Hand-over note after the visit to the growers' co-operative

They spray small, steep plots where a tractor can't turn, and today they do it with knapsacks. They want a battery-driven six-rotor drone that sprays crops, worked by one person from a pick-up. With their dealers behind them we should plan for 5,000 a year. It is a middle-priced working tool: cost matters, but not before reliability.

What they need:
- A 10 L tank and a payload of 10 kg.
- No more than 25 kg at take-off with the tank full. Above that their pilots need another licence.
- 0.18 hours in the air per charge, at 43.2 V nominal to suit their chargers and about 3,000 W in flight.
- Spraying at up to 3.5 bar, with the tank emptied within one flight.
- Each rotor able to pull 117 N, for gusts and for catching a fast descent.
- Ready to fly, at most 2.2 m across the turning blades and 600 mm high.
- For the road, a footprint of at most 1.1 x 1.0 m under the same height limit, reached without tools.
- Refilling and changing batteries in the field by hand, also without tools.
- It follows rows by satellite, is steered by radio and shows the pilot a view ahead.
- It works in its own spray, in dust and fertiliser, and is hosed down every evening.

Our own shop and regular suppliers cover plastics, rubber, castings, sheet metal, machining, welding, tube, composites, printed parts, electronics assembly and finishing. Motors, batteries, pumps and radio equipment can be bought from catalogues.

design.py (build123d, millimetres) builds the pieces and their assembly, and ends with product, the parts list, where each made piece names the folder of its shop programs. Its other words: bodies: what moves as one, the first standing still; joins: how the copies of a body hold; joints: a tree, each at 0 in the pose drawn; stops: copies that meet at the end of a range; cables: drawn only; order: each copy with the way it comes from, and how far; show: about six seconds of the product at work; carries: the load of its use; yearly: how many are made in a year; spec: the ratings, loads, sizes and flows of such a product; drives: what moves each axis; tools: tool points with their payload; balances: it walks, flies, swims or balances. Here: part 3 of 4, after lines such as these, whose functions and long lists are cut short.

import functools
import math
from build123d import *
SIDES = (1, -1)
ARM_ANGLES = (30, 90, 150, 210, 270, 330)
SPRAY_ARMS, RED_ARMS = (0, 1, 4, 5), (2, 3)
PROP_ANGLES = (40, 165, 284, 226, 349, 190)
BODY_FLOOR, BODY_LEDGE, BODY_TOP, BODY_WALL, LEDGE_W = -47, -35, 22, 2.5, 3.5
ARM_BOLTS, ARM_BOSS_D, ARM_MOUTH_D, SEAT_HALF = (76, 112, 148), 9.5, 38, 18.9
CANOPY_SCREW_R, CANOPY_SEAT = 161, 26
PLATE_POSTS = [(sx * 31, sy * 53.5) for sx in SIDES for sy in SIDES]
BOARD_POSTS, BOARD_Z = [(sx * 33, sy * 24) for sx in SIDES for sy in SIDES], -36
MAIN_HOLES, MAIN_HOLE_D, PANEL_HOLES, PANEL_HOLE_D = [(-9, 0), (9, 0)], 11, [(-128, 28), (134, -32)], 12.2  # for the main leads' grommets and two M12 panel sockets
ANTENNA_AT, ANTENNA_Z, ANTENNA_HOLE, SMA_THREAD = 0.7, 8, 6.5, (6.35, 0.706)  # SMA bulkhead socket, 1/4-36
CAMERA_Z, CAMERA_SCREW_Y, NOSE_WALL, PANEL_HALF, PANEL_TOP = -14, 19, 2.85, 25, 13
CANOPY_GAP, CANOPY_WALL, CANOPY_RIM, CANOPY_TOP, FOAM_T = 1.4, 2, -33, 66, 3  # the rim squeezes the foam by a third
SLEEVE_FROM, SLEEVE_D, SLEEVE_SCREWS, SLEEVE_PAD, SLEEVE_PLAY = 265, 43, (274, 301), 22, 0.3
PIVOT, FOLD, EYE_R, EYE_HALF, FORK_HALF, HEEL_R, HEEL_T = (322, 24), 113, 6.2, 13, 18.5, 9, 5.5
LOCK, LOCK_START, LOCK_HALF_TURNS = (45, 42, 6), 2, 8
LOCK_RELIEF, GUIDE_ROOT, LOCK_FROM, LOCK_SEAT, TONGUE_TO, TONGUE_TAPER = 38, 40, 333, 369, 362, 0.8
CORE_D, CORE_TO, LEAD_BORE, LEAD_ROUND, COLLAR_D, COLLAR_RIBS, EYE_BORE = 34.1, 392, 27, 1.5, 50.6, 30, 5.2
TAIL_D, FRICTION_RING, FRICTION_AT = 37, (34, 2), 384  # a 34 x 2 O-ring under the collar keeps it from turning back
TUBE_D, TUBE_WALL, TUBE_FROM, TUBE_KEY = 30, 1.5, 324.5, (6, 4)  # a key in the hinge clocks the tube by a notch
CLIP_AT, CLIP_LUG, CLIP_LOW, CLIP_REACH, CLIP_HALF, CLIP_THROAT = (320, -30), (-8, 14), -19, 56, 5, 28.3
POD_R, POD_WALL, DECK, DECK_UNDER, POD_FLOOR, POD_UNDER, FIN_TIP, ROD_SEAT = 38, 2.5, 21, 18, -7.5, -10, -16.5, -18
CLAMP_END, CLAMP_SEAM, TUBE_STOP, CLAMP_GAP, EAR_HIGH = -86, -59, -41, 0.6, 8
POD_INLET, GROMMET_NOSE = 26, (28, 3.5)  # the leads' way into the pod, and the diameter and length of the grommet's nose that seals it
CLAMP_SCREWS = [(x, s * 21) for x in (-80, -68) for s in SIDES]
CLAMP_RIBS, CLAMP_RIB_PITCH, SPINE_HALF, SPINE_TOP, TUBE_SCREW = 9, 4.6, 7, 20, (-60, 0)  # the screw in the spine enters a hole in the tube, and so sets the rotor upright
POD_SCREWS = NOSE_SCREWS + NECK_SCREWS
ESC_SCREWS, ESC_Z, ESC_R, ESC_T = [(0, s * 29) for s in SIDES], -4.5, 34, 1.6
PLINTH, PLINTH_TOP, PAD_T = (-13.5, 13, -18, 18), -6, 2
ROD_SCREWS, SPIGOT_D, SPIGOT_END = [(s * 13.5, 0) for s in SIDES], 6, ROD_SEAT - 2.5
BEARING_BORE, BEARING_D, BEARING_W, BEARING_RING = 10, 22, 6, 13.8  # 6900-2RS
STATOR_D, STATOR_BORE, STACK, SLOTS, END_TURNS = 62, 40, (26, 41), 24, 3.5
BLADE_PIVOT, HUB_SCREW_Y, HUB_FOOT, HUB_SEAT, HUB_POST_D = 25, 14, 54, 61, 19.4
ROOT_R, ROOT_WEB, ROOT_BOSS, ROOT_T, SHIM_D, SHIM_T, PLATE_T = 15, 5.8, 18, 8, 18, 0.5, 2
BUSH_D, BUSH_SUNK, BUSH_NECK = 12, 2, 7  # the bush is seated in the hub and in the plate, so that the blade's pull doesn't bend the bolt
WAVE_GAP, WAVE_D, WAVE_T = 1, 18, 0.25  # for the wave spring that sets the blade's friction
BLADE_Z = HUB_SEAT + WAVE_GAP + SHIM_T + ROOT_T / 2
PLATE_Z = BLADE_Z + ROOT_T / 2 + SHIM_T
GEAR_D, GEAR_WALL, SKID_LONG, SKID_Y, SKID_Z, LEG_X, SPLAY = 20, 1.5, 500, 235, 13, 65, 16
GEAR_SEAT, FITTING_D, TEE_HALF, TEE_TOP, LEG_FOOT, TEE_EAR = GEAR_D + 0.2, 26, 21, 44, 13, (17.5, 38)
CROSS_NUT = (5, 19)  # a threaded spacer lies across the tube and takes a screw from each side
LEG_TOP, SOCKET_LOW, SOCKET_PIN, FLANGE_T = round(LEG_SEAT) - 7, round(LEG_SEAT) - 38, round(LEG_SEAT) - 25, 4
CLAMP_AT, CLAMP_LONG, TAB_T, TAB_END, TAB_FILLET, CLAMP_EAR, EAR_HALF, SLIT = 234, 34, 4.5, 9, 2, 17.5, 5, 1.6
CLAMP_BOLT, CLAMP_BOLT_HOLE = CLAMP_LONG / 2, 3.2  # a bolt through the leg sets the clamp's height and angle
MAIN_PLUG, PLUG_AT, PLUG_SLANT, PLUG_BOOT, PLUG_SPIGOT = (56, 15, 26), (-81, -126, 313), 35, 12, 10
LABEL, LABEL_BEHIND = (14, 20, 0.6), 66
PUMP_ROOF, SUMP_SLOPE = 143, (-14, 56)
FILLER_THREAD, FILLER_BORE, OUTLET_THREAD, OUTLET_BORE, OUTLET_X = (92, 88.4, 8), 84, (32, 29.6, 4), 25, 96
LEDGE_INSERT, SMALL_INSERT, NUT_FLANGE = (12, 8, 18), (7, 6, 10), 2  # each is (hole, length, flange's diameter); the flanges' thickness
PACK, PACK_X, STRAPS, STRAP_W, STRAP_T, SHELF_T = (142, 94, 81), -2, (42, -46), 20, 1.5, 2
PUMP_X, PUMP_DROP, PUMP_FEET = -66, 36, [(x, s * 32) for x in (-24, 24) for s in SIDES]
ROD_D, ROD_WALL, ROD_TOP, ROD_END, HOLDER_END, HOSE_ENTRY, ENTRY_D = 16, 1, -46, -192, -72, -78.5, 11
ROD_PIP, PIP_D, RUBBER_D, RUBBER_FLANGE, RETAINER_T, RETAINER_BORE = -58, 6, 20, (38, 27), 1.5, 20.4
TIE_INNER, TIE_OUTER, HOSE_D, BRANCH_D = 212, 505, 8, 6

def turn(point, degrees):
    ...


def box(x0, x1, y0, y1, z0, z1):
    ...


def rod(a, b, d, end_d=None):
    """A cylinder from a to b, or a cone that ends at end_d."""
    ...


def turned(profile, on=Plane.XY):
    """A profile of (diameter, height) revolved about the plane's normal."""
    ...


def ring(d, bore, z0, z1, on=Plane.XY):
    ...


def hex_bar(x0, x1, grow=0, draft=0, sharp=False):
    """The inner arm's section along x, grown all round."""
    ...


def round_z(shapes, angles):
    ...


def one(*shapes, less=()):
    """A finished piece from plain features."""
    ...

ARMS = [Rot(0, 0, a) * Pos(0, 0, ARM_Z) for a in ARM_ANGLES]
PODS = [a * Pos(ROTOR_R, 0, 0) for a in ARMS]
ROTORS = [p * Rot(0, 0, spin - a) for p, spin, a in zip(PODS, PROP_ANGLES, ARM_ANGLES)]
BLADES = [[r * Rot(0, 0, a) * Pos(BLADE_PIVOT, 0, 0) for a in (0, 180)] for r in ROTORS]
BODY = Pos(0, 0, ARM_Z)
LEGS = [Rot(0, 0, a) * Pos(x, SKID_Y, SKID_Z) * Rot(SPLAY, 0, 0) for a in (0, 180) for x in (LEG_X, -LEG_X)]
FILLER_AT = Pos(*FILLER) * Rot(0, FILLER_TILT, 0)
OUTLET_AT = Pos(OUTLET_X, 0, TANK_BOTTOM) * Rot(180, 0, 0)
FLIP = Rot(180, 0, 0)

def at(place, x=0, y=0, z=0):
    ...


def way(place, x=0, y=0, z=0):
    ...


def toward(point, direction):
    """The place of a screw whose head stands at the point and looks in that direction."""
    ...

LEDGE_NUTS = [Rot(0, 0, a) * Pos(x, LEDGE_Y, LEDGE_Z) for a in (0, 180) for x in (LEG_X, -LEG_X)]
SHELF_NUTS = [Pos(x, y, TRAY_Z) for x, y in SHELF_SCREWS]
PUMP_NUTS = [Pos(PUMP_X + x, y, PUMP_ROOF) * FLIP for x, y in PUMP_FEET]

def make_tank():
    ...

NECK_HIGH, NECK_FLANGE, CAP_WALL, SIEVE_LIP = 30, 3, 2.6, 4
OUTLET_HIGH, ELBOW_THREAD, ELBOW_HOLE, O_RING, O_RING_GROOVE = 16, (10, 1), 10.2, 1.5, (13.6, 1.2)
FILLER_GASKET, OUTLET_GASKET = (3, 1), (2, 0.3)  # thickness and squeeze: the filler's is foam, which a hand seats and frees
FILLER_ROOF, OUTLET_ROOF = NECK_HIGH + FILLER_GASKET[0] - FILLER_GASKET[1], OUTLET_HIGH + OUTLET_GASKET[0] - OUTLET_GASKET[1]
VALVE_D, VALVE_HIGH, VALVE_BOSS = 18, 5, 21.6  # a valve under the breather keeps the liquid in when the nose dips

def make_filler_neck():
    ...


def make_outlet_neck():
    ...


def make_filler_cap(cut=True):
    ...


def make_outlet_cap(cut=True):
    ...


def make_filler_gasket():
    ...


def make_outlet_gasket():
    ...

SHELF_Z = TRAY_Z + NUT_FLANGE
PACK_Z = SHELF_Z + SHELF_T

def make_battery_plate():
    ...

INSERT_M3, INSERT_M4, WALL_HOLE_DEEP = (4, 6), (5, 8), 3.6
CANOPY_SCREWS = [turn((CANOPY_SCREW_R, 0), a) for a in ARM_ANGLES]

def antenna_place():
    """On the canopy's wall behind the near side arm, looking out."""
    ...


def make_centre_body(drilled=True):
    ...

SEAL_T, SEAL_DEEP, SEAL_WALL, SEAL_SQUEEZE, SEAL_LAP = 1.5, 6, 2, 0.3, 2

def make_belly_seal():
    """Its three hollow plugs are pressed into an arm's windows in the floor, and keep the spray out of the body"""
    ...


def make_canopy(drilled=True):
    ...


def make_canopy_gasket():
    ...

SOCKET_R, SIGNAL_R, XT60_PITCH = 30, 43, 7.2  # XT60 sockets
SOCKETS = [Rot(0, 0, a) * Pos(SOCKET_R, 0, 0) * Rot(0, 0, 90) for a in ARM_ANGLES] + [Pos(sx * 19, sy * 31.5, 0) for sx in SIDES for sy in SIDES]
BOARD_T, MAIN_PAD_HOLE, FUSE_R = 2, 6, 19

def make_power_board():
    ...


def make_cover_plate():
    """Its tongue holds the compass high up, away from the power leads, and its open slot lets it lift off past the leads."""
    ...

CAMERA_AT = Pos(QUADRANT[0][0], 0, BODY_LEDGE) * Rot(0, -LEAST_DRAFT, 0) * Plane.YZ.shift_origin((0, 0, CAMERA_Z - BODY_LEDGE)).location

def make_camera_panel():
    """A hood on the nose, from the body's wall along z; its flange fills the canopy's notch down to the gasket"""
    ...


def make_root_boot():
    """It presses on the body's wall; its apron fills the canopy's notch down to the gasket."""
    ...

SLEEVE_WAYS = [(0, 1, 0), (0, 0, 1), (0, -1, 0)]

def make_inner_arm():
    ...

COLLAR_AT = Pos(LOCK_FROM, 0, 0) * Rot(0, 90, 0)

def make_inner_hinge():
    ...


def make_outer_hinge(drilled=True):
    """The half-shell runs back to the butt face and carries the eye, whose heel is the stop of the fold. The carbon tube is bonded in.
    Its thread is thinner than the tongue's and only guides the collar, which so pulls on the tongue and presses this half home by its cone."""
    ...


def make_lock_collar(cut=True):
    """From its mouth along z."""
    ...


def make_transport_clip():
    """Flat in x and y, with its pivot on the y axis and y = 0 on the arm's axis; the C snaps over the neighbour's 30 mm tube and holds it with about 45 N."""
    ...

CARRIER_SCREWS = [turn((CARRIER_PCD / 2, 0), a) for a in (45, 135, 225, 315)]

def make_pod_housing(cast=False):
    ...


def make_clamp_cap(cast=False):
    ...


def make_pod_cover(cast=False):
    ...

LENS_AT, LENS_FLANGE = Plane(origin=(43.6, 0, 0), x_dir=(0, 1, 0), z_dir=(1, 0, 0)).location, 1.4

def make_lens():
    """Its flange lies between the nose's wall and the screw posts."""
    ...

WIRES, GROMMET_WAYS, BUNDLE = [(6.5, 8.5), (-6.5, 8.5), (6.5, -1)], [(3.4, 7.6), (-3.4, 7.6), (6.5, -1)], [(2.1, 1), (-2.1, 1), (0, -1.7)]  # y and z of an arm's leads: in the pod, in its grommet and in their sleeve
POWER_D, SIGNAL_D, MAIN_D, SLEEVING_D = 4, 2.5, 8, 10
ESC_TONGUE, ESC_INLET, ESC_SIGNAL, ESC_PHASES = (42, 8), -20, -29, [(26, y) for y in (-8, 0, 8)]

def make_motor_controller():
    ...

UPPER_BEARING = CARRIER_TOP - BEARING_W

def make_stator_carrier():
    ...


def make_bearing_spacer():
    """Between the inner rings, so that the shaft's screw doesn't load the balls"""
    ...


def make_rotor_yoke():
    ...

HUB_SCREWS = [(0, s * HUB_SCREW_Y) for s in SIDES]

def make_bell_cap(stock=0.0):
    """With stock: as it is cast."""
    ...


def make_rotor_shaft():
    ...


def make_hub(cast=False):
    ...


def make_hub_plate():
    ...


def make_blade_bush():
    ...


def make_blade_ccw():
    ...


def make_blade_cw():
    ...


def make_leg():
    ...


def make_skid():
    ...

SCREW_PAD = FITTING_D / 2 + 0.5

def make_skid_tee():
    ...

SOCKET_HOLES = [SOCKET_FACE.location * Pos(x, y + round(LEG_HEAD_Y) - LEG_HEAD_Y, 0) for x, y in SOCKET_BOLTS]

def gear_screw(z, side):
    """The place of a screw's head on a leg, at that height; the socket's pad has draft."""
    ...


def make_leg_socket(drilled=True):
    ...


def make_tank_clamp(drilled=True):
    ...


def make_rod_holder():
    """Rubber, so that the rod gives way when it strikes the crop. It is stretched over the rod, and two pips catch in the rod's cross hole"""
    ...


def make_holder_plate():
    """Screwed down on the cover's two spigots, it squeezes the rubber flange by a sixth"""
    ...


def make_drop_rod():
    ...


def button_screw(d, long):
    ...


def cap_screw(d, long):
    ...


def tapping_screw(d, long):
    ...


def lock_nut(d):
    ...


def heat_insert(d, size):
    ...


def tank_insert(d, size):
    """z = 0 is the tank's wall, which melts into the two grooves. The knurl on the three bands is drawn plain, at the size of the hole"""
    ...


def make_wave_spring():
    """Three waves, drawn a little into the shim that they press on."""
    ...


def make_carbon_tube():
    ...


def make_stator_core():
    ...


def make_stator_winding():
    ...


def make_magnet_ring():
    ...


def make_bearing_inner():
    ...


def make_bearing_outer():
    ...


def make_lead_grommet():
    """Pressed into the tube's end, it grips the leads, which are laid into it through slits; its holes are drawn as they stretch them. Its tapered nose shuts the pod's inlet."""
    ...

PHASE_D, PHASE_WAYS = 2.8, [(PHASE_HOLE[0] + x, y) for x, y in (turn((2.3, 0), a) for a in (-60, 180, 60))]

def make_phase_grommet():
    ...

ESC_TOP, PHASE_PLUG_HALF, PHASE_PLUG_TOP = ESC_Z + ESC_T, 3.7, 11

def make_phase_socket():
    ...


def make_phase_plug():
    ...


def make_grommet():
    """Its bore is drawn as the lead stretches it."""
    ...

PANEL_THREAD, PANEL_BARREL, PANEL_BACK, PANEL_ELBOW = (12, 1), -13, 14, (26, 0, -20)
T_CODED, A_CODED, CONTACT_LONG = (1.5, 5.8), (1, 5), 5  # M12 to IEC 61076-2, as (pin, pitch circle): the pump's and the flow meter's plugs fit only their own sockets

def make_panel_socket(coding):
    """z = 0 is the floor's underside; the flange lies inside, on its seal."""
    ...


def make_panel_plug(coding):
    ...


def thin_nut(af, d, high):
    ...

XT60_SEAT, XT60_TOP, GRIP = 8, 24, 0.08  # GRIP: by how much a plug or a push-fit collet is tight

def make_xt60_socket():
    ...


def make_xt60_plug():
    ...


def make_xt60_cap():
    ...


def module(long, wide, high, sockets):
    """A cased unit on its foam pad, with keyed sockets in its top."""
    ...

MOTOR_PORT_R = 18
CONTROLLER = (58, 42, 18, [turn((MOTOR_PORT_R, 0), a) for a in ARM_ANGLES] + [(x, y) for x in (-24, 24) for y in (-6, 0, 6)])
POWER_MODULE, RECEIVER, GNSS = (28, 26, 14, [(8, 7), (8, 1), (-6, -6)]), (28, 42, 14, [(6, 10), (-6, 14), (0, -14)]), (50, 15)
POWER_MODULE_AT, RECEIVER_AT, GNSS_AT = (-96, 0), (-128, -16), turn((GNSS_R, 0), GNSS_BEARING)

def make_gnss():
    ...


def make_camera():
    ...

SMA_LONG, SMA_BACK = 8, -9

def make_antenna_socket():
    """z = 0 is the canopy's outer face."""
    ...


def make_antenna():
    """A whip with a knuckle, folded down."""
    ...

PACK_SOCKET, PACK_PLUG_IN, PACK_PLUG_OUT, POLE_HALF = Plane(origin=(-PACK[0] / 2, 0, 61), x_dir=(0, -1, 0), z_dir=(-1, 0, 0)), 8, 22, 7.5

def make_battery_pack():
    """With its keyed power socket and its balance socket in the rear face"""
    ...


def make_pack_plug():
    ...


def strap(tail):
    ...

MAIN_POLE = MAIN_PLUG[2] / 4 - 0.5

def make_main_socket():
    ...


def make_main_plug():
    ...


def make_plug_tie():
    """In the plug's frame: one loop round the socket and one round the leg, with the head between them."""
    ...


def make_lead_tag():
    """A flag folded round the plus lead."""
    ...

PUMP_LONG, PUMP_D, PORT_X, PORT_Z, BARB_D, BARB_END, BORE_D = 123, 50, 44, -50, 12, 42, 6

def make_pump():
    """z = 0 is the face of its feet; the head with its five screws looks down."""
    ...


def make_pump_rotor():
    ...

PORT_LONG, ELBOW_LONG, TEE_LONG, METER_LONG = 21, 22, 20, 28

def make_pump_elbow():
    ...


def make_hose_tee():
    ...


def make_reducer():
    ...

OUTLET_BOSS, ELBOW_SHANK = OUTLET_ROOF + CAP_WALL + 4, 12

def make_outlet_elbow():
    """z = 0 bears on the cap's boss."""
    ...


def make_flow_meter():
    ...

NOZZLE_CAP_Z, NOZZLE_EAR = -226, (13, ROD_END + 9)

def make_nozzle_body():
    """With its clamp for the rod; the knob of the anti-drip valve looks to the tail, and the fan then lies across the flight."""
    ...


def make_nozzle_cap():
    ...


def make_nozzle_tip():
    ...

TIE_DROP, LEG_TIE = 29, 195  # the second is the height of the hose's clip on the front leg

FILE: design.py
def hose_tie(band, bore):
    return one(band, rod((-2.5, 0, -TIE_DROP), (2.5, 0, -TIE_DROP), HOSE_D + 3.4), box(-2.5, 2.5, -2, 2, -TIE_DROP, 0), less=[bore, rod((-3, 0, -TIE_DROP), (3, 0, -TIE_DROP), HOSE_D + 0.6)])


def make_sieve():
    rim, low = FILLER_BORE - 0.6, -38
    cup = turned([(0, low), (54, low), (70, NECK_FLANGE), (rim, NECK_FLANGE), (rim, NECK_HIGH - 1.4), (rim - 3, NECK_HIGH - 1.4), (rim - 3, NECK_FLANGE + 1.5), (67.6, NECK_FLANGE + 1.5), (52, low + 1.2), (0, low + 1.2)])
    return one(cup, less=[box(x - 1.5, x + 1.5, -16, 16, low - 1, low + 2) for x in range(-18, 19, 6)])


def make_breather_valve():
    """A cup that hangs from z = 0, with a cross slit in its thin floor."""
    d, floor = VALVE_D + 2 * SEAL_SQUEEZE, 0.8 - VALVE_HIGH
    bore = d - 2 * SEAL_WALL
    return one(turned([(0, -VALVE_HIGH), (d, -VALVE_HIGH), (d, -0.5), (d - 1, 0), (bore, 0), (bore, floor), (0, floor)]), less=round_z([box(-4, 4, -0.1, 0.1, -VALVE_HIGH, floor)], (0, 90)))


def make_strainer():
    rim = OUTLET_BORE - 0.3
    return one(turned([(0, NECK_FLANGE), (rim, NECK_FLANGE), (rim, OUTLET_HIGH - 0.4), (rim - 2, OUTLET_HIGH - 0.4), (rim - 2, NECK_FLANGE + 1), (0, NECK_FLANGE + 1)]),
               less=[box(x - 1, x + 1, -6, 6, 0, 6) for x in (-6, -2, 2, 6)])


def make_skid_plug():
    """Its ribs are drawn as the tube bends them over."""
    bore = GEAR_D - 2 * GEAR_WALL
    return one(turned([(bore - 4, -12), (bore - 1, -12), (bore + 0.04, -10), (bore + 0.04, 0), (GEAR_D, 0), (GEAR_D - 1, 2.5), (0, 2.5), (0, 0.5), (bore - 4, 0.5)]))


# ======== Places of the small parts
SPRAY_PODS = [PODS[k] for k in SPRAY_ARMS]
NOZZLES = [PODS[k] * Rot(0, 0, -ARM_ANGLES[k]) for k in SPRAY_ARMS]
PACKS = [Pos(PACK_X, s * PACK[1] / 2, PACK_Z) for s in SIDES]
PANELS = [BODY * Pos(*p, BODY_FLOOR) * Rot(0, 0, a) for p, a in zip(PANEL_HOLES, (66, 212))]
BAY = BODY * Pos(0, 0, BODY_FLOOR + BODY_WALL)
BOARD = BODY * Pos(0, 0, BOARD_Z)
COVER = BODY * Pos(0, 0, BODY_TOP)
PLUGGED = [BOARD * Pos(0, 0, BOARD_T) * s for s in SOCKETS]
ANTENNA = BODY * antenna_place()
MAIN = Pos(*PLUG_AT) * Rot(0, -PLUG_SLANT, 0)
CLAMPS = [leg * Pos(0, 0, CLAMP_AT) for leg in LEGS]
PUMP = Pos(PUMP_X, 0, PUMP_ROOF - NUT_FLANGE)
PORTS = [PUMP * Pos(PORT_X, s * (BARB_END + PORT_LONG - 11), PORT_Z) * Rot(90 + s * 90, 0, 0) for s in SIDES]
METER = PORTS[1] * Pos(ELBOW_LONG - 11 + METER_LONG, 0, 0)
MAIN_TEE = METER * Pos(METER_LONG - 11 + TEE_LONG, 0, 0) * Rot(0, 90, 0) * Rot(0, 0, 90)
ARM_TEES = [Pos(50, s * 156, 396) * Rot(0, 0, -22 * s) for s in SIDES]
ELBOW = OUTLET_AT * Pos(0, 0, OUTLET_BOSS)
REDUCER = Pos(-62, 0, -48) * Rot(0, 118, 0)
CLIP = Pos(*CLIP_AT, 0) * Rot(0, 0, 180) * Rot(90, 0, 0)
SKIDS = [Rot(0, 0, a) * Pos(0, SKID_Y, SKID_Z) * Rot(SPLAY, 0, 0) for a in (0, 180)]
CCW_ARMS, CW_ARMS, GREEN_ARMS = (1, 3, 5), (0, 2, 4), SPRAY_ARMS
OUTWARD = [Rot(0, 90 * SIDES[k % 2], 0) for k in range(4)]  # a screw across a leg has its head on the free side
CLAMP_BOLTS = [c * Pos(0, 0, CLAMP_BOLT) * o for c, o in zip(CLAMPS, OUTWARD)]
PINCHES = ([c * Pos(0, CLAMP_EAR, CLAMP_LONG / 2) * o for c, o in zip(CLAMPS, OUTWARD)]
           + [f * Pos(x, 0, z) * Rot(-90, 0, 0) for frames, (x, z) in ((LEGS, TEE_EAR), (NOZZLES, NOZZLE_EAR)) for f in frames])


def copies(piece, places):
    return [place * piece for place in places]


def on_each(frames, *places):
    return [frame * place for frame in frames for place in places]


def spots(points, z, flip=False):
    return [Pos(*p, z) * Rot(180 * flip, 0, 0) for p in points]


if __name__ == "__main__":
    blades = [b for pair in BLADES for b in pair]
    bearings = on_each(PODS, Pos(0, 0, DECK_UNDER), Pos(0, 0, UPPER_BEARING))
    assembly = Compound(children=[
        BODY * make_centre_body(),  # Centre body-1
        BODY * make_canopy(),  # Canopy-1
        BODY * Pos(0, 0, BODY_LEDGE) * make_canopy_gasket(),  # Canopy gasket-1
        *copies(heat_insert(3, INSERT_M3), on_each([BODY], *spots(CANOPY_SCREWS, CANOPY_SEAT), *spots(PLATE_POSTS, BODY_TOP))),  # Top insert
        *copies(button_screw(3, 8), on_each([BODY], *spots(CANOPY_SCREWS, CANOPY_SEAT + CANOPY_WALL))),  # Canopy screw
        BOARD * make_power_board(),  # Power board-1
        *copies(one(box(-6, 6, -3.5, 3.5, 0, 4)), on_each([BOARD], *round_z([Pos(FUSE_R, 0, BOARD_T)], ARM_ANGLES))),  # Rotor fuse
        *copies(tapping_screw(2.9, 9.5), on_each([BOARD], *spots(BOARD_POSTS, BOARD_T))),  # Board screw
        *copies(make_xt60_socket(), PLUGGED),  # Power socket
        *copies(make_xt60_plug(), PLUGGED[:6] + PLUGGED[8:]),  # Power plug
        *copies(make_xt60_cap(), PLUGGED[6:8]),  # Socket cap
        *copies(make_grommet(), on_each([BODY], *spots(MAIN_HOLES, BODY_FLOOR))),  # Floor grommet
        PANELS[0] * make_panel_socket(T_CODED),  # Floor socket-1
        PANELS[1] * make_panel_socket(A_CODED),  # Meter socket-1
        *copies(thin_nut(15, PANEL_THREAD[0], 3), on_each(PANELS, FLIP)),  # Floor socket nut
        PANELS[0] * make_panel_plug(T_CODED),  # Floor plug-1
        PANELS[1] * make_panel_plug(A_CODED),  # Meter plug-1
        *copies(make_belly_seal(), ARMS),  # Belly seal
        COVER * make_cover_plate(),  # Cover plate-1
        *copies(button_screw(3, 8), on_each([COVER], *spots(PLATE_POSTS, PLATE_T))),  # Cover screw
        COVER * Pos(0, 0, PLATE_T) * module(*CONTROLLER),  # Flight controller-1
        BAY * Pos(*POWER_MODULE_AT, 0) * module(*POWER_MODULE),  # Power module-1
        BAY * Pos(*RECEIVER_AT, 0) * module(*RECEIVER),  # Receiver-1
        COVER * Pos(*GNSS_AT, PLATE_T) * make_gnss(),  # Satellite receiver-1
        BODY * CAMERA_AT * make_camera_panel(),  # Camera panel-1
        BODY * CAMERA_AT * make_camera(),  # Camera-1
        *copies(button_screw(3, 10), [BODY * CAMERA_AT * Pos(s * CAMERA_SCREW_Y, 0, 2.5) for s in SIDES]),  # Panel screw
        *copies(lock_nut(3), [BODY * CAMERA_AT * Pos(s * CAMERA_SCREW_Y, 0, -NOSE_WALL) * FLIP for s in SIDES]),  # Panel nut
        ANTENNA * make_antenna_socket(),  # Antenna socket-1
        ANTENNA * thin_nut(8, SMA_THREAD[0], 2),  # Antenna nut-1
        ANTENNA * make_antenna(),  # Antenna-1
        *copies(make_inner_arm(), ARMS),  # Inner arm

        *copies(make_root_boot(), ARMS),  # Root boot
        *copies(cap_screw(4, 10), on_each(ARMS, *[Pos(x, 0, BODY_TOP) for x in ARM_BOLTS])),  # Arm screw
        *copies(make_inner_hinge(), ARMS),  # Inner hinge
        *copies(button_screw(3, 8), on_each(ARMS, *[toward(Vector(x, 0, 0) + Vector(w) * SLEEVE_PAD, w) for x in SLEEVE_SCREWS for w in SLEEVE_WAYS])),  # Sleeve screw
        *copies(cap_screw(5, 45), on_each(ARMS, Pos(*PIVOT, FORK_HALF))),  # Pivot bolt
        *copies(lock_nut(5), on_each(ARMS, Pos(*PIVOT, -FORK_HALF) * FLIP)),  # Pivot nut
        *copies(make_transport_clip(), on_each(ARMS, CLIP)),  # Transport clip
        *copies(cap_screw(4, 40), on_each(ARMS, Pos(*CLIP_AT, CLIP_LUG[1]))),  # Clip bolt
        *copies(lock_nut(4), on_each(ARMS, Pos(*CLIP_AT, CLIP_LOW) * FLIP)),  # Clip nut
        *copies(make_outer_hinge(), ARMS),  # Outer hinge
        *copies(one(Torus(sum(FRICTION_RING) / 2, FRICTION_RING[1] / 2)), on_each(ARMS, Pos(FRICTION_AT, 0, 0) * Rot(0, 90, 0))),  # Friction ring
        *copies(make_lock_collar(), on_each(ARMS, COLLAR_AT)),  # Lock collar
        *copies(make_carbon_tube(), ARMS),  # Outer arm
        *copies(make_lead_grommet(), PODS),  # Lead grommet
        *copies(make_pod_housing(), PODS),  # Pod housing
        *copies(make_phase_grommet(), PODS),  # Phase grommet
        *copies(make_pod_cover(), PODS),  # Pod cover
        *copies(make_clamp_cap(), PODS),  # Clamp cap
        *copies(cap_screw(3, 16), on_each(PODS, *spots(CLAMP_SCREWS, EAR_HIGH))),  # Clamp screw
        *copies(button_screw(4, 8), on_each(PODS, Pos(*TUBE_SCREW, SPINE_TOP))),  # Tube screw
        *copies(button_screw(3, 16), on_each(PODS, *spots(POD_SCREWS, POD_UNDER, True))),  # Pod screw
        *copies(make_lens(), on_each([PODS[k] for k in GREEN_ARMS], LENS_AT)),  # Green lens
        *copies(make_lens(), on_each([PODS[k] for k in RED_ARMS], LENS_AT)),  # Red lens
        *copies(one(box(*PLINTH, ESC_Z - PAD_T, ESC_Z)), PODS),  # Thermal pad
        *copies(make_motor_controller(), on_each(PODS, Pos(0, 0, ESC_Z))),  # Motor controller
        *copies(cap_screw(2.5, 6), on_each(PODS, *spots(ESC_SCREWS, ESC_TOP))),  # Controller screw
        *copies(make_phase_socket(), PODS),  # Phase socket
        *copies(make_phase_plug(), PODS),  # Phase plug
        *copies(make_stator_carrier(), PODS),  # Stator carrier
        *copies(button_screw(3, 10), on_each(PODS, *spots(CARRIER_SCREWS, DECK_UNDER, True))),  # Carrier screw
        *copies(make_stator_core(), PODS),  # Stator core
        *copies(make_stator_winding(), PODS),  # Stator winding
        *copies(make_bearing_outer(), bearings),  # Bearing outer ring
        *copies(make_bearing_inner(), bearings),  # Bearing inner ring
        *copies(make_bearing_spacer(), on_each(PODS, Pos(0, 0, DECK_UNDER + BEARING_W))),  # Bearing spacer
        *copies(make_rotor_yoke(), ROTORS),  # Rotor yoke
        *copies(make_magnet_ring(), ROTORS),  # Magnet ring
        *copies(make_bell_cap(), ROTORS),  # Bell cap
        *copies(make_rotor_shaft(), ROTORS),  # Rotor shaft
        *copies(one(ring(12, 4.3, DECK_UNDER - 1, DECK_UNDER)), ROTORS),  # Shaft washer
        *copies(button_screw(4, 8), on_each(ROTORS, Pos(0, 0, DECK_UNDER - 1) * FLIP)),  # Shaft screw
        *copies(make_hub(), ROTORS),  # Hub
        *copies(cap_screw(4, 10), on_each(ROTORS, *spots(HUB_SCREWS, HUB_FOOT))),  # Hub screw
        *copies(make_hub_plate(), on_each(ROTORS, Pos(0, 0, PLATE_Z))),  # Hub plate
        *copies(make_blade_bush(), on_each(blades, Pos(0, 0, HUB_SEAT - BUSH_SUNK))),  # Blade bush
        *copies(make_wave_spring(), on_each(blades, Pos(0, 0, HUB_SEAT))),  # Wave washer
        *copies(one(ring(SHIM_D, BUSH_D + 0.1, 0, SHIM_T)), on_each(blades, Pos(0, 0, HUB_SEAT + WAVE_GAP), Pos(0, 0, PLATE_Z - SHIM_T))),  # Blade shim
        *copies(button_screw(5, 22), on_each(blades, Pos(0, 0, PLATE_Z + PLATE_T))),  # Blade bolt
        *copies(make_blade_ccw(), on_each([b for k in CCW_ARMS for b in BLADES[k]], Pos(0, 0, BLADE_Z))),  # Blade CCW
        *copies(make_blade_cw(), on_each([b for k in CW_ARMS for b in BLADES[k]], Pos(0, 0, BLADE_Z))),  # Blade CW
        *copies(make_leg(), LEGS),  # Leg
        *copies(make_skid(), SKIDS),  # Skid
        *copies(make_skid_plug(), on_each(SKIDS, *[toward((s * SKID_LONG / 2, 0, 0), (s, 0, 0)) for s in SIDES])),  # Skid plug
        *copies(make_skid_tee(), LEGS),  # Skid tee
        *copies(make_leg_socket(), LEGS),  # Leg socket
        *copies(one(ring(CROSS_NUT[0], 3, -CROSS_NUT[1] / 2, CROSS_NUT[1] / 2)), on_each(LEGS, *[toward((0, 0, z), (0, 1, 0)) for z in (0, SOCKET_PIN)])),  # Cross nut
        *copies(button_screw(3, 10), on_each(LEGS, *[gear_screw(z, s) for z in (0, SOCKET_PIN) for s in SIDES])),  # Gear screw
        *copies(heat_insert(4, INSERT_M4), on_each(LEGS, *[p * FLIP for p in SOCKET_HOLES])),  # Socket insert
        *copies(button_screw(4, 12), on_each(LEGS, *[p * Pos(0, 0, -FLANGE_T) * FLIP for p in SOCKET_HOLES])),  # Socket screw
        *copies(make_tank_clamp(), CLAMPS),  # Tank clamp
        *copies(cap_screw(3, 35), on_each(CLAMP_BOLTS, Pos(0, 0, SCREW_PAD))),  # Clamp bolt
        *copies(lock_nut(3), on_each(CLAMP_BOLTS, Pos(0, 0, -SCREW_PAD) * FLIP)),  # Clamp nut
        *copies(cap_screw(3, 16), on_each(PINCHES, Pos(0, 0, EAR_HALF))),  # Pinch screw
        *copies(lock_nut(3), on_each(PINCHES, Pos(0, 0, -EAR_HALF) * FLIP)),  # Pinch nut
        MAIN * make_main_socket(),  # Main socket-1
        MAIN * make_plug_tie(),  # Plug tie-1
        MAIN * make_main_plug(),  # Main plug-1
        MAIN * Pos(-LABEL_BEHIND, 0, -MAIN_POLE) * make_lead_tag(),  # Lead tag-1
        Pos(0, 0, 0) * make_tank(),  # Tank-1
        *copies(tank_insert(5, LEDGE_INSERT), LEDGE_NUTS),  # Ledge insert
        *copies(button_screw(5, 12), on_each(LEDGE_NUTS, Pos(0, 0, NUT_FLANGE + TAB_T))),  # Tank screw
        *copies(tank_insert(3, SMALL_INSERT), SHELF_NUTS + PUMP_NUTS),  # Tank insert
        *copies(button_screw(3, 8), on_each(SHELF_NUTS, Pos(0, 0, NUT_FLANGE + SHELF_T)) + on_each(PUMP_NUTS, Pos(0, 0, NUT_FLANGE + 3))),  # Fitting screw
        FILLER_AT * make_filler_neck(),  # Filler neck-1
        FILLER_AT * make_sieve(),  # Filler sieve-1
        FILLER_AT * Pos(0, 0, NECK_HIGH - FILLER_GASKET[1]) * make_filler_gasket(),  # Filler gasket-1
        FILLER_AT * make_filler_cap(),  # Filler cap-1
        FILLER_AT * Pos(0, 0, FILLER_ROOF + CAP_WALL) * make_breather_valve(),  # Breather valve-1
        OUTLET_AT * make_outlet_neck(),  # Outlet neck-1
        OUTLET_AT * make_strainer(),  # Outlet strainer-1
        OUTLET_AT * Pos(0, 0, OUTLET_HIGH - OUTLET_GASKET[1]) * make_outlet_gasket(),  # Outlet gasket-1
        OUTLET_AT * make_outlet_cap(),  # Outlet cap-1
        ELBOW * make_outlet_elbow(),  # Outlet elbow-1
        ELBOW * Pos(0, 0, -O_RING_GROOVE[1] / 2) * Torus((ELBOW_THREAD[0] + O_RING) / 2, O_RING / 2),  # Elbow seal-1
        OUTLET_AT * Pos(0, 0, OUTLET_ROOF + 0.6) * FLIP * thin_nut(16, ELBOW_THREAD[0], 5),  # Elbow nut-1
        Pos(0, 0, SHELF_Z) * make_battery_plate(),  # Battery plate-1
        *copies(make_battery_pack(), PACKS),  # Battery pack
        *copies(make_pack_plug(), PACKS),  # Pack plug
        Pos(STRAPS[0], 0, 0) * strap(1),  # Long strap-1
        Pos(STRAPS[1], 0, 0) * strap(0),  # Short strap-1
        PUMP * make_pump(),  # Pump-1
        PUMP * make_pump_rotor(),  # Pump rotor-1
        *copies(make_pump_elbow(), PORTS),  # Pump elbow
        METER * make_flow_meter(),  # Flow meter-1
        *copies(make_hose_tee(), [MAIN_TEE, *ARM_TEES]),  # Hose tee
        *copies(hose_tie(hex_bar(-2.5, 2.5, 1.2), hex_bar(-3, 3)), [ARMS[k] * Pos(TIE_INNER, 0, 0) for k in SPRAY_ARMS]),  # Inner hose clip
        *copies(hose_tie(rod((-2.5, 0, 0), (2.5, 0, 0), TUBE_D + 2.4), rod((-3, 0, 0), (3, 0, 0), TUBE_D)), [ARMS[k] * Pos(TIE_OUTER, 0, 0) for k in SPRAY_ARMS]),  # Outer hose clip
        LEGS[0] * Pos(0, 0, LEG_TIE) * OUTWARD[0] * hose_tie(rod((-2.5, 0, 0), (2.5, 0, 0), GEAR_D + 2.4), rod((-3, 0, 0), (3, 0, 0), GEAR_D)),  # Leg hose clip-1
        *copies(make_reducer(), on_each(SPRAY_PODS, REDUCER)),  # Hose reducer
        *copies(make_rod_holder(), SPRAY_PODS),  # Rod holder
        *copies(make_holder_plate(), on_each(SPRAY_PODS, Pos(0, 0, SPIGOT_END - RETAINER_T))),  # Holder plate
        *copies(button_screw(3, 8), on_each(SPRAY_PODS, *spots(ROD_SCREWS, SPIGOT_END - RETAINER_T, True))),  # Holder screw
        *copies(make_drop_rod(), SPRAY_PODS),  # Drop rod
        *copies(make_nozzle_body(), NOZZLES),  # Nozzle body
        *copies(make_nozzle_cap(), NOZZLES),  # Nozzle cap
        *copies(make_nozzle_tip(), NOZZLES),  # Nozzle tip
    ])


# ======== The product
BLACK, PAINTED, ANODISED, STEEL = "#1c1c1f plastic", "#222226 paint", "#222226 anodised aluminium", "stainless steel"
NYLON, CAST, TURNED = "PA6-GF30", "aluminium A380", "aluminium 6061-T6"


def made(name, material, finish=BLACK, folder=None, **more):
    return {name: {"folder": folder or name.lower().replace(" ", "_"), "material": material, "finish": finish, **more}}


def bought(name, what, finish=None, grams=None, **more):
    return {name: {"bought": what, **{k: v for k, v in (("finish", finish), ("grams", grams)) if v}, **more}}


def thread(male, size, a, b):
    return {"threads": [{"male": male, "d": size[0], "pitch": size[1], "from": a, "to": b}]}


MOTOR = "frameless outrunner motor 6215, 24 slots and 28 poles, 180 rpm/V, 50 V 80 A"
PUMP_UNIT, NOZZLE, MAIN_PAIR = "diaphragm pump with brushless motor, 5 L/min 0.35 MPa, 36 to 61 V 150 W, IP67, with overload cut-out", "spray nozzle 110-015 with anti-drip valve and bayonet cap", "anti-spark plug pair, 180 A, 350 A for 30 s"
PHASE_PAIR = "keyed three-pole plug pair, board socket and angled plug, 80 A"
PIECES = (
    made("Centre body", NYLON) | made("Canopy", "ASA", "#26272b plastic") | made("Canopy gasket", "foam", "black rubber") | made("Power board", "FR4", "black")
    | made("Cover plate", "phenolic laminate") | made("Camera panel", "ASA") | made("Inner arm", TURNED, "#a85a38 anodised aluminium") | made("Root boot", "rubber EPDM", "black rubber")
    | made("Belly seal", "rubber EPDM", "black rubber") | made("Inner hinge", NYLON) | made("Outer hinge", NYLON) | made("Lock collar", NYLON) | made("Transport clip", NYLON)
    | made("Pod housing", CAST, PAINTED) | made("Pod cover", CAST, PAINTED) | made("Clamp cap", CAST, PAINTED) | made("Green lens", "PC", "#19e06a plastic", "lens") | made("Red lens", "PC", "#f0283c plastic", "lens")
    | made("Motor controller", "FR4", "green") | made("Stator carrier", TURNED, ANODISED) | made("Rotor yoke", "mild steel S235", PAINTED) | made("Bell cap", CAST, PAINTED)
    | made("Rotor shaft", "stainless steel 303", STEEL) | made("Hub", CAST, PAINTED) | made("Hub plate", "aluminium 5052-H32", ANODISED) | made("Blade bush", "brass C360", "brass")
    | made("Blade CCW", NYLON) | made("Blade CW", NYLON) | made("Leg", "aluminium 7075-T6", ANODISED) | made("Skid", "aluminium 7075-T6", ANODISED)
    | made("Skid tee", NYLON) | made("Leg socket", NYLON) | made("Tank clamp", NYLON) | made("Tank", "HDPE", "#c79a62 plastic")
    | made("Filler neck", "HDPE", "#c79a62 plastic") | made("Filler cap", "PP") | made("Outlet neck", "HDPE", "#c79a62 plastic") | made("Outlet cap", "PP")
    | made("Filler gasket", "foam", "white rubber") | made("Outlet gasket", "silicone", "white rubber") | made("Battery plate", "aluminium 5052-H32", ANODISED)
    | made("Bearing spacer", "stainless steel 303", STEEL) | made("Rod holder", "rubber EPDM", "black rubber") | made("Holder plate", "aluminium 5052-H32", ANODISED) | made("Drop rod", TURNED, ANODISED)
    | {name: {"bought": size, "finish": STEEL} for size, names in {
        "ISO7380 M3x8": ["Canopy screw", "Cover screw", "Sleeve screw", "Fitting screw", "Holder screw"], "ISO7380 M3x10": ["Carrier screw", "Gear screw", "Panel screw"],
        "ISO7380 M3x16": ["Pod screw"], "ISO7380 M4x8": ["Shaft screw", "Tube screw"], "ISO7380 M4x12": ["Socket screw"], "ISO7380 M5x22": ["Blade bolt"], "ISO4762 M3x35": ["Clamp bolt"], "ISO4035 M10x1": ["Elbow nut"],
        "ISO7380 M5x12": ["Tank screw"], "ISO4762 M2.5x6": ["Controller screw"], "ISO4762 M3x16": ["Clamp screw", "Pinch screw"], "ISO4762 M4x10": ["Hub screw", "Arm screw"],
        "ISO4762 M4x40": ["Clip bolt"], "ISO4762 M5x45": ["Pivot bolt"], "ISO10511 M3": ["Pinch nut", "Panel nut", "Clamp nut"], "ISO10511 M4": ["Clip nut"], "ISO7040 M5": ["Pivot nut"],
        "TAPPING 2.9x9.5": ["Board screw"], "BEARING 6900": ["Bearing outer ring", "Bearing inner ring"]}.items() for name in names}
    | bought("Top insert", "INSERT M3x6") | bought("Socket insert", "INSERT M4x8") | bought("Elbow seal", "ORING 10x1.5", "black rubber", material="rubber FKM")
    | bought("Friction ring", "ORING 34x2", "black rubber", material="rubber EPDM")
    | bought("Wave washer", "wave spring washer 12.5 x 18 x 0.25, 1.5 high when free, 60 N at 1.0", STEEL, 0.3, material="stainless spring steel 301", flexible=True)
    | bought("Cross nut", "round threaded spacer M3, 5 x 19", STEEL, 2, material="stainless steel 303", **thread(False, (3, 0.5), [0, 0, CROSS_NUT[1] / 2], [0, 0, -CROSS_NUT[1] / 2]))
    | bought("Ledge insert", "blind flanged heat-set insert M5, knurl 12.5 for a 12 mm hole, 8 long", "brass", 10, material="brass", **thread(False, (5, 0.8), [0, 0, NUT_FLANGE], [0, 0, 1 - LEDGE_INSERT[1]]))
    | bought("Tank insert", "blind flanged heat-set insert M3, knurl 7.5 for a 7 mm hole, 6 long", "brass", 2.7, material="brass", **thread(False, (3, 0.5), [0, 0, NUT_FLANGE], [0, 0, 1 - SMALL_INSERT[1]]))
    | bought("Shaft washer", "large washer DIN 9021 M4", STEEL, 0.8, material="stainless steel 304") | bought("Blade shim", "shim washer 12 x 18 x 0.5", "white plastic", 0.2, material="PTFE")
    | bought("Outer arm", "carbon fibre tube 30 x 27, cut to length, notched and drilled", "#1f2024 plastic", 70, material="carbon fibre")
    | bought("Stator core", MOTOR, "steel", 105, material="steel") | bought("Stator winding", MOTOR, "copper", 95, material="copper") | bought("Magnet ring", MOTOR, "nickel", 48, material="steel")
    | bought("Thermal pad", "thermal gap pad 2 mm, tacky", "#7f8fa6 rubber", 3, material="silicone") | bought("Lead grommet", "tapered rubber sealing plug for bores of 26 to 27 mm, three leads", "black rubber", 8, material="rubber EPDM")
    | bought("Floor grommet", "rubber grommet 11 mm, tight on an 8 mm lead", "black rubber", 0.6, material="rubber EPDM") | bought("Phase grommet", "rubber sealing plug for an 11 mm hole, three leads", "black rubber", 0.5, material="silicone")
    | bought("Power socket", "XT60 board socket 60 A", "#f2b01e plastic", 4) | bought("Power plug", "XT60 plug 60 A", "#f2b01e plastic", 4) | bought("Socket cap", "XT60 sealing cap", "black rubber", 0.5, material="silicone")
    | bought("Rotor fuse", "surface-mount fuse 60 A, 75 V", "white plastic", 1)
    | bought("Main socket", MAIN_PAIR, "#f2b01e plastic", 26) | bought("Main plug", MAIN_PAIR, "#f2b01e plastic", 20) | bought("Pack plug", "keyed battery plug, 180 A, 350 A for 30 s", "#f2b01e plastic", 20)
    | bought("Lead tag", "self-adhesive flag label for an 8 mm lead", "white plastic", 0.3, material="PVC") | bought("Plug tie", "double-loop cable tie 3.6 mm", BLACK, 1, material="PA6")
    | bought("Phase socket", PHASE_PAIR, "#f2b01e plastic", 3) | bought("Phase plug", PHASE_PAIR, "#f2b01e plastic", 4)
    | bought("Floor socket", "sealed M12 panel socket, T-coded, four poles, 63 V 12 A", "nickel", 9, **thread(True, PANEL_THREAD, [0, 0, BODY_WALL], [0, 0, PANEL_BARREL]))
    | bought("Meter socket", "sealed M12 panel socket, A-coded, four poles, 60 V 4 A", "nickel", 9, **thread(True, PANEL_THREAD, [0, 0, BODY_WALL], [0, 0, PANEL_BARREL]))
    | bought("Floor plug", "sealed M12 angled plug, T-coded, four poles, 63 V 12 A", BLACK, 12, **thread(False, PANEL_THREAD, [0, 0, -4], [0, 0, PANEL_BARREL]))
    | bought("Meter plug", "sealed M12 angled plug, A-coded, four poles, 60 V 4 A", BLACK, 12, **thread(False, PANEL_THREAD, [0, 0, -4], [0, 0, PANEL_BARREL]))
    | bought("Floor socket nut", "panel nut M12x1", "nickel", 2, material="brass", **thread(False, PANEL_THREAD, [0, 0, 0], [0, 0, 3]))
    | bought("Flight controller", "flight controller with gyros, accelerometers and barometer, 5 V 3 W", "#3a3c42 plastic", 75)
    | bought("Power module", "power module 11 to 60 V in, 5 V 5 A out", "#3a3c42 plastic", 35) | bought("Receiver", "radio and video link receiver, 5 V 2 W", BLACK, 30)
    | bought("Satellite receiver", "GNSS receiver with compass, 5 V 0.5 W", BLACK, 38) | bought("Camera", "camera 19 mm, 5 V 1 W", BLACK, 14)
    | bought("Antenna socket", "SMA bulkhead socket with seal and pigtail", "brass", 4, material="brass", **thread(True, SMA_THREAD, [0, 0, -CANOPY_WALL], [0, 0, SMA_LONG]))
    | bought("Antenna nut", "SMA bulkhead nut 1/4-36", "brass", 0.5, material="brass", **thread(False, SMA_THREAD, [0, 0, 0], [0, 0, 2]))
    | bought("Antenna", "whip antenna 2.4 GHz with knuckle", "#4a4b50 plastic", 12, **thread(False, SMA_THREAD, [0, 0, 3], [0, 0, SMA_LONG]))
    | bought("Battery pack", "lithium battery pack 6S 21.6 V 16.8 Ah 25 C (420 A), with power and balance sockets, fuse link, protection board and thermistor", "#aeb6bf plastic", 1880)
    | bought("Long strap", "hook and loop strap 20 mm with buckle", "#25261f fabric", 16, material="fabric") | bought("Short strap", "hook and loop strap 20 mm with buckle, short", "#25261f fabric", 13, material="fabric")
    | bought("Pump", PUMP_UNIT, "#2b2d31 plastic", 308) | bought("Pump rotor", PUMP_UNIT, "steel", 80, material="steel") | bought("Flow meter", "turbine flow meter 0.3 to 6 L/min, 5 V", "white plastic", 24)
    | bought("Pump elbow", "elbow with cap nut for a 12 mm barb, to 8 mm push-fit", BLACK, 12) | bought("Hose tee", "push-fit tee 8 mm", BLACK, 12) | bought("Hose reducer", "push-fit reducer 8 to 6 mm", BLACK, 6)
    | bought("Outlet elbow", "bulkhead elbow M10x1 to 8 mm push-fit", BLACK, 14, **thread(True, ELBOW_THREAD, [0, 0, 0], [0, 0, -ELBOW_SHANK]))
    | bought("Inner hose clip", "cable tie with hose loop, long", BLACK, 1.5, material="PA6") | bought("Outer hose clip", "cable tie with hose loop", BLACK, 1.3, material="PA6")
    | bought("Leg hose clip", "cable tie with hose loop", BLACK, 1.3, material="PA6")
    | bought("Nozzle body", NOZZLE, BLACK, 28, material="PP") | bought("Nozzle cap", NOZZLE, "#1fa784 plastic", 6, material="PP") | bought("Nozzle tip", NOZZLE, "#1fa784 plastic", 1, material="acetal (POM)")
    | bought("Filler sieve", "basket sieve 84 mm", "white plastic", 18, material="PP") | bought("Outlet strainer", "cup strainer 25 mm, 50 mesh", "white plastic", 2, material="PP")
    | bought("Breather valve", "two-way cross-slit breather valve for an 18 mm seat, opens inward at 1 kPa and outward at 4 kPa", "white rubber", 0.7, material="silicone")
    | bought("Skid plug", "ribbed tube plug for 20 x 1.5", BLACK, 2, material="LDPE"))


def nth(k, *names, each=1):
    """The copies of these pieces that belong to the k-th arm, leg or unit."""
    return [f"{name}-{k * each + i + 1}" for name in names for i in range(each)]


def every(name, count):
    return nth(0, name, each=count)


def lens_of(k):
    return nth(RED_ARMS.index(k), "Red lens") if k in RED_ARMS else nth(GREEN_ARMS.index(k), "Green lens")


def blades_of(k):
    return nth(k // 2, "Blade CCW" if k in CCW_ARMS else "Blade CW", each=2)


def spray(k, *names, each=1):
    return nth(SPRAY_ARMS.index(k), *names, each=each) if k in SPRAY_ARMS else []


def nozzle_pinch(k, *names):
    return nth(len(PINCHES) - len(SPRAY_ARMS) + SPRAY_ARMS.index(k), *names) if k in SPRAY_ARMS else []


def pairs(firsts, seconds, how):
    """Joins, one to one or many to one."""
    return [[a, b, how] for a, b in zip(firsts, seconds * len(firsts))]


# ---- What moves as one, and how
BODIES, JOINS, JOINTS, STOPS, DRIVES = {"frame": ["Centre body-1"]}, [], [], [], []
COLLAR_OPEN, CAP_OPEN, BLADE_SWING, CLIP_SWING, BLADE_FOLDED, MAKE_WAY = 5.5 * 360, 3 * 360, (115, 119), (-4.5, 178), 90, 65
# Screws in metal that have no lock nut are set with medium-strength thread locker: (screw, how many on an arm, what it goes into)
THREAD_LOCKED = [("Shaft screw", 1, "Rotor shaft"), ("Hub screw", 2, "Bell cap"), ("Blade bolt", 2, "Hub"), ("Carrier screw", 4, "Stator carrier"), ("Pod screw", 4, "Pod housing"),
                 ("Controller screw", 2, "Pod cover"), ("Clamp screw", 4, "Clamp cap"), ("Tube screw", 1, "Pod housing"), ("Sleeve screw", 6, "Inner arm"), ("Arm screw", 3, "Inner arm")]
ROTOR_RATED, ROTOR_PEAK, ROTOR_RPM, PEAK_THRUST, PUMP_RPM = 1.1, 3, 6000, 117, 3000


def stowed(k):
    """The hub across the arm and both blades lying back along it; arms are counted round."""
    k %= 6
    return {f"rotor {k + 1}": (90 - PROP_ANGLES[k] + ARM_ANGLES[k]) % 360, f"blade {k + 1}a": BLADE_FOLDED, f"blade {k + 1}b": -BLADE_FOLDED}


def unlocked(k):
    return {f"lock {k % 6 + 1}": COLLAR_OPEN}


def hinge(name, on, moves, place, axis=(0, 0, 1), **more):
    return {"name": name, "type": "hinge", "on": on, "moves": moves, "at": at(place), "axis": way(place, *axis), **more}


for k, arm in enumerate(ARMS):
    n = k + 1
    outer, bell = f"outer arm {n}", f"bell {n}"
    back, ahead = BLADE_SWING if k in CCW_ARMS else BLADE_SWING[::-1]
    BODIES[outer] = (nth(k, "Outer hinge", "Outer arm", "Lead grommet", "Phase grommet", "Pod housing", "Pod cover", "Clamp cap", "Thermal pad", "Motor controller", "Stator carrier", "Stator core", "Stator winding")
                     + nth(k, "Friction ring", "Tube screw", "Phase socket", "Phase plug") + nth(k, "Controller screw", "Bearing outer ring", each=2) + nth(k, "Clamp screw", "Pod screw", "Carrier screw", each=4) + lens_of(k)
                     + spray(k, "Outer hose clip", "Hose reducer", "Rod holder", "Holder plate", "Drop rod", "Nozzle body", "Nozzle cap", "Nozzle tip") + spray(k, "Holder screw", each=2)
                     + nozzle_pinch(k, "Pinch screw", "Pinch nut"))
    BODIES[bell] = (nth(k, "Bell cap", "Rotor yoke", "Magnet ring", "Rotor shaft", "Bearing spacer", "Shaft washer", "Shaft screw", "Hub", "Hub plate")
                    + nth(k, "Bearing inner ring", "Hub screw", "Blade bush", "Wave washer", "Blade bolt", each=2) + nth(k, "Blade shim", each=4))
    BODIES |= {f"collar {n}": nth(k, "Lock collar"), f"clip {n}": nth(k, "Transport clip"), f"blade {n}a": blades_of(k)[:1], f"blade {n}b": blades_of(k)[1:]}
    JOINTS += [hinge(f"fold {n}", "frame", outer, arm * Pos(*PIVOT, 0), range=[0, FOLD], holds_by=nth(k, "Lock collar", "Inner hinge"),
                     after=unlocked(k) | unlocked(k + 1) | stowed(k) | stowed(k + 1) | stowed(k + 2) | {f"fold {n % 6 + 1}": MAKE_WAY}),
               hinge(f"lock {n}", outer, f"collar {n}", arm * Pos(LOCK_FROM, 0, 0), (1, 0, 0), type="screw", pitch=LOCK[2], range=[0, COLLAR_OPEN], comes_out=True, holds_by=nth(k, "Friction ring", "Lock collar")),
               hinge(f"clip {n}", "frame", f"clip {n}", arm * Pos(*CLIP_AT, 0), range=list(CLIP_SWING), holds_by=nth(k, "Transport clip", "Inner hinge")),
               hinge(f"rotor {n}", outer, bell, PODS[k] * Pos(0, 0, STACK[0]))]
    JOINTS += [hinge(f"blade {n}{end}", bell, f"blade {n}{end}", place * Pos(0, 0, BLADE_Z), range=[-back, ahead], holds_by=[shim, name])
               for end, place, name, shim in zip("ab", BLADES[k], blades_of(k), nth(k, "Blade shim", each=4)[1::2])]
    STOPS += [{"joint": f"fold {n}", "at": end, "between": nth(k, "Outer hinge", "Inner hinge")} for end in (0, FOLD)]
    STOPS += [{"joint": f"lock {n}", "at": 0, "between": nth(k, "Lock collar", "Outer hinge")}]
    DRIVES += [{"joint": f"rotor {n}", "by": nth(k, "Stator core", "Magnet ring"), "rated": ROTOR_RATED, "peak": ROTOR_PEAK, "speed": 6 * ROTOR_RPM}]
    JOINS += [nth(k, a, b) + [how] for a, b, how in (
        ("Root boot", "Inner arm", "press"), ("Outer arm", "Outer hinge", "glue"), ("Lead grommet", "Outer arm", "press"), ("Phase grommet", "Pod housing", "press"),
        ("Pod housing", "Outer arm", "clamp"), ("Clamp cap", "Outer arm", "clamp"), ("Thermal pad", "Pod cover", "glue"),
        ("Phase socket", "Motor controller", "solder"), ("Phase plug", "Phase socket", "press"), ("Stator core", "Stator carrier", "glue"), ("Rotor yoke", "Bell cap", "press"), ("Magnet ring", "Rotor yoke", "glue"), ("Rotor shaft", "Bell cap", "press"))]
    JOINS += pairs(nth(k, "Pod cover") + lens_of(k), nth(k, "Pod housing"), "glue")  # a bead of neutral-curing (alkoxy) silicone sealant, which a knife parts
    JOINS += [join for screw, each, into in THREAD_LOCKED for join in pairs(nth(k, screw, each=each), nth(k, into), "glue")] + pairs(spray(k, "Holder screw", each=2), nth(k, "Pod cover"), "glue")
    JOINS += pairs(nth(k, "Bearing outer ring", each=2), nth(k, "Stator carrier"), "press") + pairs(nth(k, "Bearing inner ring", each=2), nth(k, "Rotor shaft"), "press")
    JOINS += (pairs(spray(k, "Drop rod"), spray(k, "Rod holder"), "press") + pairs(spray(k, "Nozzle body"), spray(k, "Drop rod"), "clamp")
              + pairs(spray(k, "Inner hose clip"), nth(k, "Inner arm"), "tie") + pairs(spray(k, "Outer hose clip"), nth(k, "Outer arm"), "tie"))

BODIES |= {"pump rotor": ["Pump rotor-1"], "filler cap": ["Filler cap-1", "Filler gasket-1", "Breather valve-1"]}
JOINTS += [hinge("pump", "frame", "pump rotor", PUMP * Pos(0, 0, -PUMP_DROP), (1, 0, 0)),
           hinge("filler", "frame", "filler cap", FILLER_AT, type="screw", pitch=FILLER_THREAD[2], range=[0, CAP_OPEN], comes_out=True)]
STOPS += [{"joint": "filler", "at": 0, "between": ["Filler gasket-1", "Filler neck-1"]}]
DRIVES += [{"joint": "pump", "by": ["Pump-1", "Pump rotor-1"], "rated": 0.2, "peak": 0.4, "speed": 6 * PUMP_RPM}]
JOINS += [join for screw, each, into, count in (("Gear screw", 2, "Cross nut", 8), ("Socket screw", 1, "Socket insert", 12), ("Tank screw", 1, "Ledge insert", 4), ("Fitting screw", 1, "Tank insert", 8))
          for k in range(count) for join in pairs(nth(k, screw, each=each), nth(k, into), "glue")]  # thread locker
AVIONICS, ON_PLATE = ["Power module-1", "Receiver-1"], ["Flight controller-1", "Satellite receiver-1"]
JOINS += (pairs(every("Top insert", 10) + every("Socket insert", 12) + every("Floor grommet", 2) + every("Belly seal", 6), ["Centre body-1"], "press")
          + pairs(AVIONICS, ["Centre body-1"], "glue") + pairs(ON_PLATE, ["Cover plate-1"], "glue")
          + pairs(every("Socket cap", 2), nth(3, "Power socket", each=2), "press") + pairs(every("Pack plug", 2), every("Battery pack", 2), "press")
          + pairs(every("Power socket", 10) + every("Rotor fuse", 6), ["Power board-1"], "solder") + pairs(every("Power plug", 8), every("Power socket", 6) + nth(4, "Power socket", each=2), "press")
          + pairs(every("Skid plug", 4), [s for s in every("Skid", 2) for _ in SIDES], "press") + pairs(every("Tank clamp", 4) + every("Skid tee", 4), every("Leg", 4), "clamp")
          + pairs(every("Ledge insert", 4) + every("Tank insert", 8), ["Tank-1"], "press") + pairs(["Filler neck-1", "Outlet neck-1"], ["Tank-1"], "weld")
          + pairs(every("Pump elbow", 2), ["Pump-1"], "press") + pairs(["Pump elbow-2", "Hose tee-1"], ["Flow meter-1"], "press")
          + pairs(["Long strap-1", "Short strap-1"], ["Battery plate-1"], "tie") + [[s, p, "tie"] for s in ("Long strap-1", "Short strap-1") for p in every("Battery pack", 2)]
          + [["Camera-1", "Camera panel-1", "glue"], ["Leg hose clip-1", "Leg-1", "tie"], ["Plug tie-1", "Leg-3", "tie"], ["Plug tie-1", "Main socket-1", "tie"], ["Main plug-1", "Main socket-1", "press"],
             ["Filler gasket-1", "Filler cap-1", "press"], ["Breather valve-1", "Filler cap-1", "press"], ["Outlet gasket-1", "Outlet cap-1", "press"]])


# ---- Leads and hoses
RED, DARK, GREY, HOSE = "#b4222a red rubber", "black rubber", "grey rubber", "#b9b27c rubber"
BEND = 3.1  # bend radius, in diameters

def lead(d, finish, *stretches):
    """A lead along straight runs with round corners. A stretch is (body, frame, corner, corner, ...)."""
    corners = [(body, Vector(at(frame, *p))) for body, frame, *points in stretches for p in points]
    runs = [(b - a).normalized() for (_, a), (_, b) in zip(corners, corners[1:])]
    through = [(*corners[0], runs[0])]
    for (body, p), u, v in zip(corners[1:], runs, runs[1:]):
        back = BEND * d * math.tan(math.radians(u.get_angle(v)) / 2)
        through += [(body, p - u * back, u), (body, p + v * back, v)] if back > 0.3 else [(body, p, (u + v).normalized())]
    through.append((*corners[-1], runs[-1]))
    return {"d": d, "finish": finish, "through": [[body, [round(c, 2) for c in p], [round(c, 4) for c in u]] for body, p, u in through]}


def fixed(frame, *points):
    return ("frame", frame, *points)


TWIST, TWIST_TURNS, COIL_TO, COIL_R, COIL_TURNS, COIL_POINTS = (58, 260), 4, 630, 10.5, 3, 18


def along(body, curve, count):
    """Points and directions between the ends of a curve."""
    return [[body, [round(c, 2) for c in curve(t)], [round(c, 4) for c in (curve(t + 0.005) - curve(t - 0.005)).normalized()]] for t in [n / count for n in range(1, count)]]


def arm_lead(k, d, finish, wire, in_body, in_pod):
    """From the body to a pod. The leads are twisted in the inner arm, and lie in three turns in the carbon tube, which give the 47 mm that folding draws over the hinge."""
    arm, outer, near, far = ARMS[k], f"outer arm {k + 1}", Vector(*BUNDLE[wire]), Vector(*GROMMET_WAYS[wire])

    def twist(t):
        return Vector(at(arm, TWIST[0] + t * (TWIST[1] - TWIST[0]), *turn(BUNDLE[wire], 360 * TWIST_TURNS * t)))

    def coil(t):
        p = near + (far - near) * t
        wider = 1 + (COIL_R / max(p.length, 2) - 1) * math.sin(math.pi * t) ** 2
        return Vector(at(arm, CORE_TO + t * (COIL_TO - CORE_TO), *turn((p.X * wider, p.Y * wider), 360 * COIL_TURNS * t * t * (3 - 2 * t))))

    whole = lead(d, finish, fixed(arm, *in_body, (TWIST[0], *BUNDLE[wire])))
    whole["through"] += along("frame", twist, 4 * TWIST_TURNS) + lead(d, finish, fixed(arm, (SLEEVE_FROM, *BUNDLE[wire])), (outer, arm, (CORE_TO, *BUNDLE[wire])))["through"]
    whole["through"] += along(outer, coil, COIL_POINTS) + lead(d, finish, (outer, arm, (COIL_TO, *GROMMET_WAYS[wire])), (outer, PODS[k], *in_pod))["through"]
    return whole


HERE = Pos(0, 0, 0)
PLUG_TOP, PORT_Z_ABOVE = BOARD_Z + BOARD_T + XT60_TOP, BODY_TOP + PLATE_T + CONTROLLER[2] - 1
OVER_CONTROLLER, PHASE_Z = PORT_Z_ABOVE + 9.5, 7.6
CABLES = []
for k, arm in enumerate(ARMS):
    outer, pod = f"outer arm {k + 1}", PODS[k]
    for wire, finish in enumerate((RED, DARK)):
        y, z = WIRES[wire]
        pole = math.copysign(XT60_PITCH / 2, y)
        CABLES += [arm_lead(k, POWER_D, finish, wire, [(SOCKET_R, pole, PLUG_TOP), (SOCKET_R, pole, 4)], [(TUBE_STOP + GROMMET_NOSE[1] + 1, *GROMMET_WAYS[wire]), (ESC_INLET, y, z), (ESC_INLET, y, ESC_Z)])]
    y, z = WIRES[2]
    CABLES += [arm_lead(k, SIGNAL_D, GREY, 2, [(MOTOR_PORT_R, 0, PORT_Z_ABOVE), (MOTOR_PORT_R, 0, OVER_CONTROLLER), (SIGNAL_R, 0, OVER_CONTROLLER), (SIGNAL_R, 0, -2)],
                        [(ESC_SIGNAL - 7, y, z), (ESC_SIGNAL, y, ESC_TOP + SIGNAL_D / 2)])]
    CABLES += [lead(SLEEVING_D, "#17181a fabric", fixed(arm, (SLEEVE_FROM, 0, 0.4)), (outer, arm, (CORE_TO, 0, 0.4)))]  # a braided sleeve keeps the leads together over the hinge
    CABLES += [lead(PHASE_D, DARK, (outer, pod, (*hole, STACK[0] - END_TURNS), (*hole, PHASE_Z - 2.6 * (pad[1] == 0)), (-4, 1.5 * hole[1], PHASE_Z), (12, pad[1], PHASE_Z), (pad[0] - PHASE_PLUG_HALF, pad[1], PHASE_Z)))
               for hole, pad in zip(PHASE_WAYS, ESC_PHASES)]
    if k in SPRAY_ARMS:
        side_arm, side = k in (1, 4), 1 if k < 3 else -1
        port = -1 if side_arm else 1
        CABLES += [lead(HOSE_D, HOSE, fixed(ARM_TEES[side < 0], (port * (TEE_LONG - 11), 0, 0), (45 * port if side_arm else 80, 0, 0)),
                        fixed(arm, (196 if side_arm else 192, 0, -TIE_DROP), (TIE_INNER + 12, 0, -TIE_DROP), (SLEEVE_FROM, 0, -TIE_DROP - 4)),
                        (outer, arm, (440, 0, -TIE_DROP - 4), (TIE_OUTER - 12, 0, -TIE_DROP)), (outer, pod * REDUCER, (0, 0, -40.5), (0, 0, -6))),
                   lead(BRANCH_D, DARK, (outer, pod * REDUCER, (0, 0, 6), (0, 0, 70.2)), (outer, pod, (0, 0, ROD_END - 10)))]

PLUG_END, PACK_LEAD_X, PACK_LEAD_Z = MAIN_PLUG[0] / 2 - PLUG_BOOT, PACK_X - PACK[0] / 2 - PACK_PLUG_OUT, PACK_Z + PACK_SOCKET.origin.Z
# Plus, then minus: the straight run behind the main plug and the corners on the way to its pack; the run before the socket and the corners on the way to the floor
MAIN_WAYS = [(84, [(-154, -56, 290)], -146, 26, [(-16, -116, 386)]), (45, [], -134, 31, [(-14, -60, 366)])]
UNDER_FLOOR = 385
for s, finish, (x, _), (behind, to_pack, rear, before, to_floor) in zip(SIDES, (RED, DARK), MAIN_HOLES, MAIN_WAYS):
    y, z = s * (PACK[1] / 2 + POLE_HALF), -s * MAIN_POLE
    CABLES += [lead(MAIN_D, finish, fixed(MAIN, (-PLUG_END, 0, z), (-PLUG_END - behind, 0, z)), fixed(HERE, *to_pack, (rear, y, PACK_LEAD_Z), (PACK_LEAD_X, y, PACK_LEAD_Z))),
               lead(MAIN_D, finish, fixed(MAIN, (PLUG_END, 0, z), (PLUG_END + before, 0, z)), fixed(HERE, *to_floor, (x, 0, UNDER_FLOOR)), fixed(BOARD, (x, 0, 0)))]
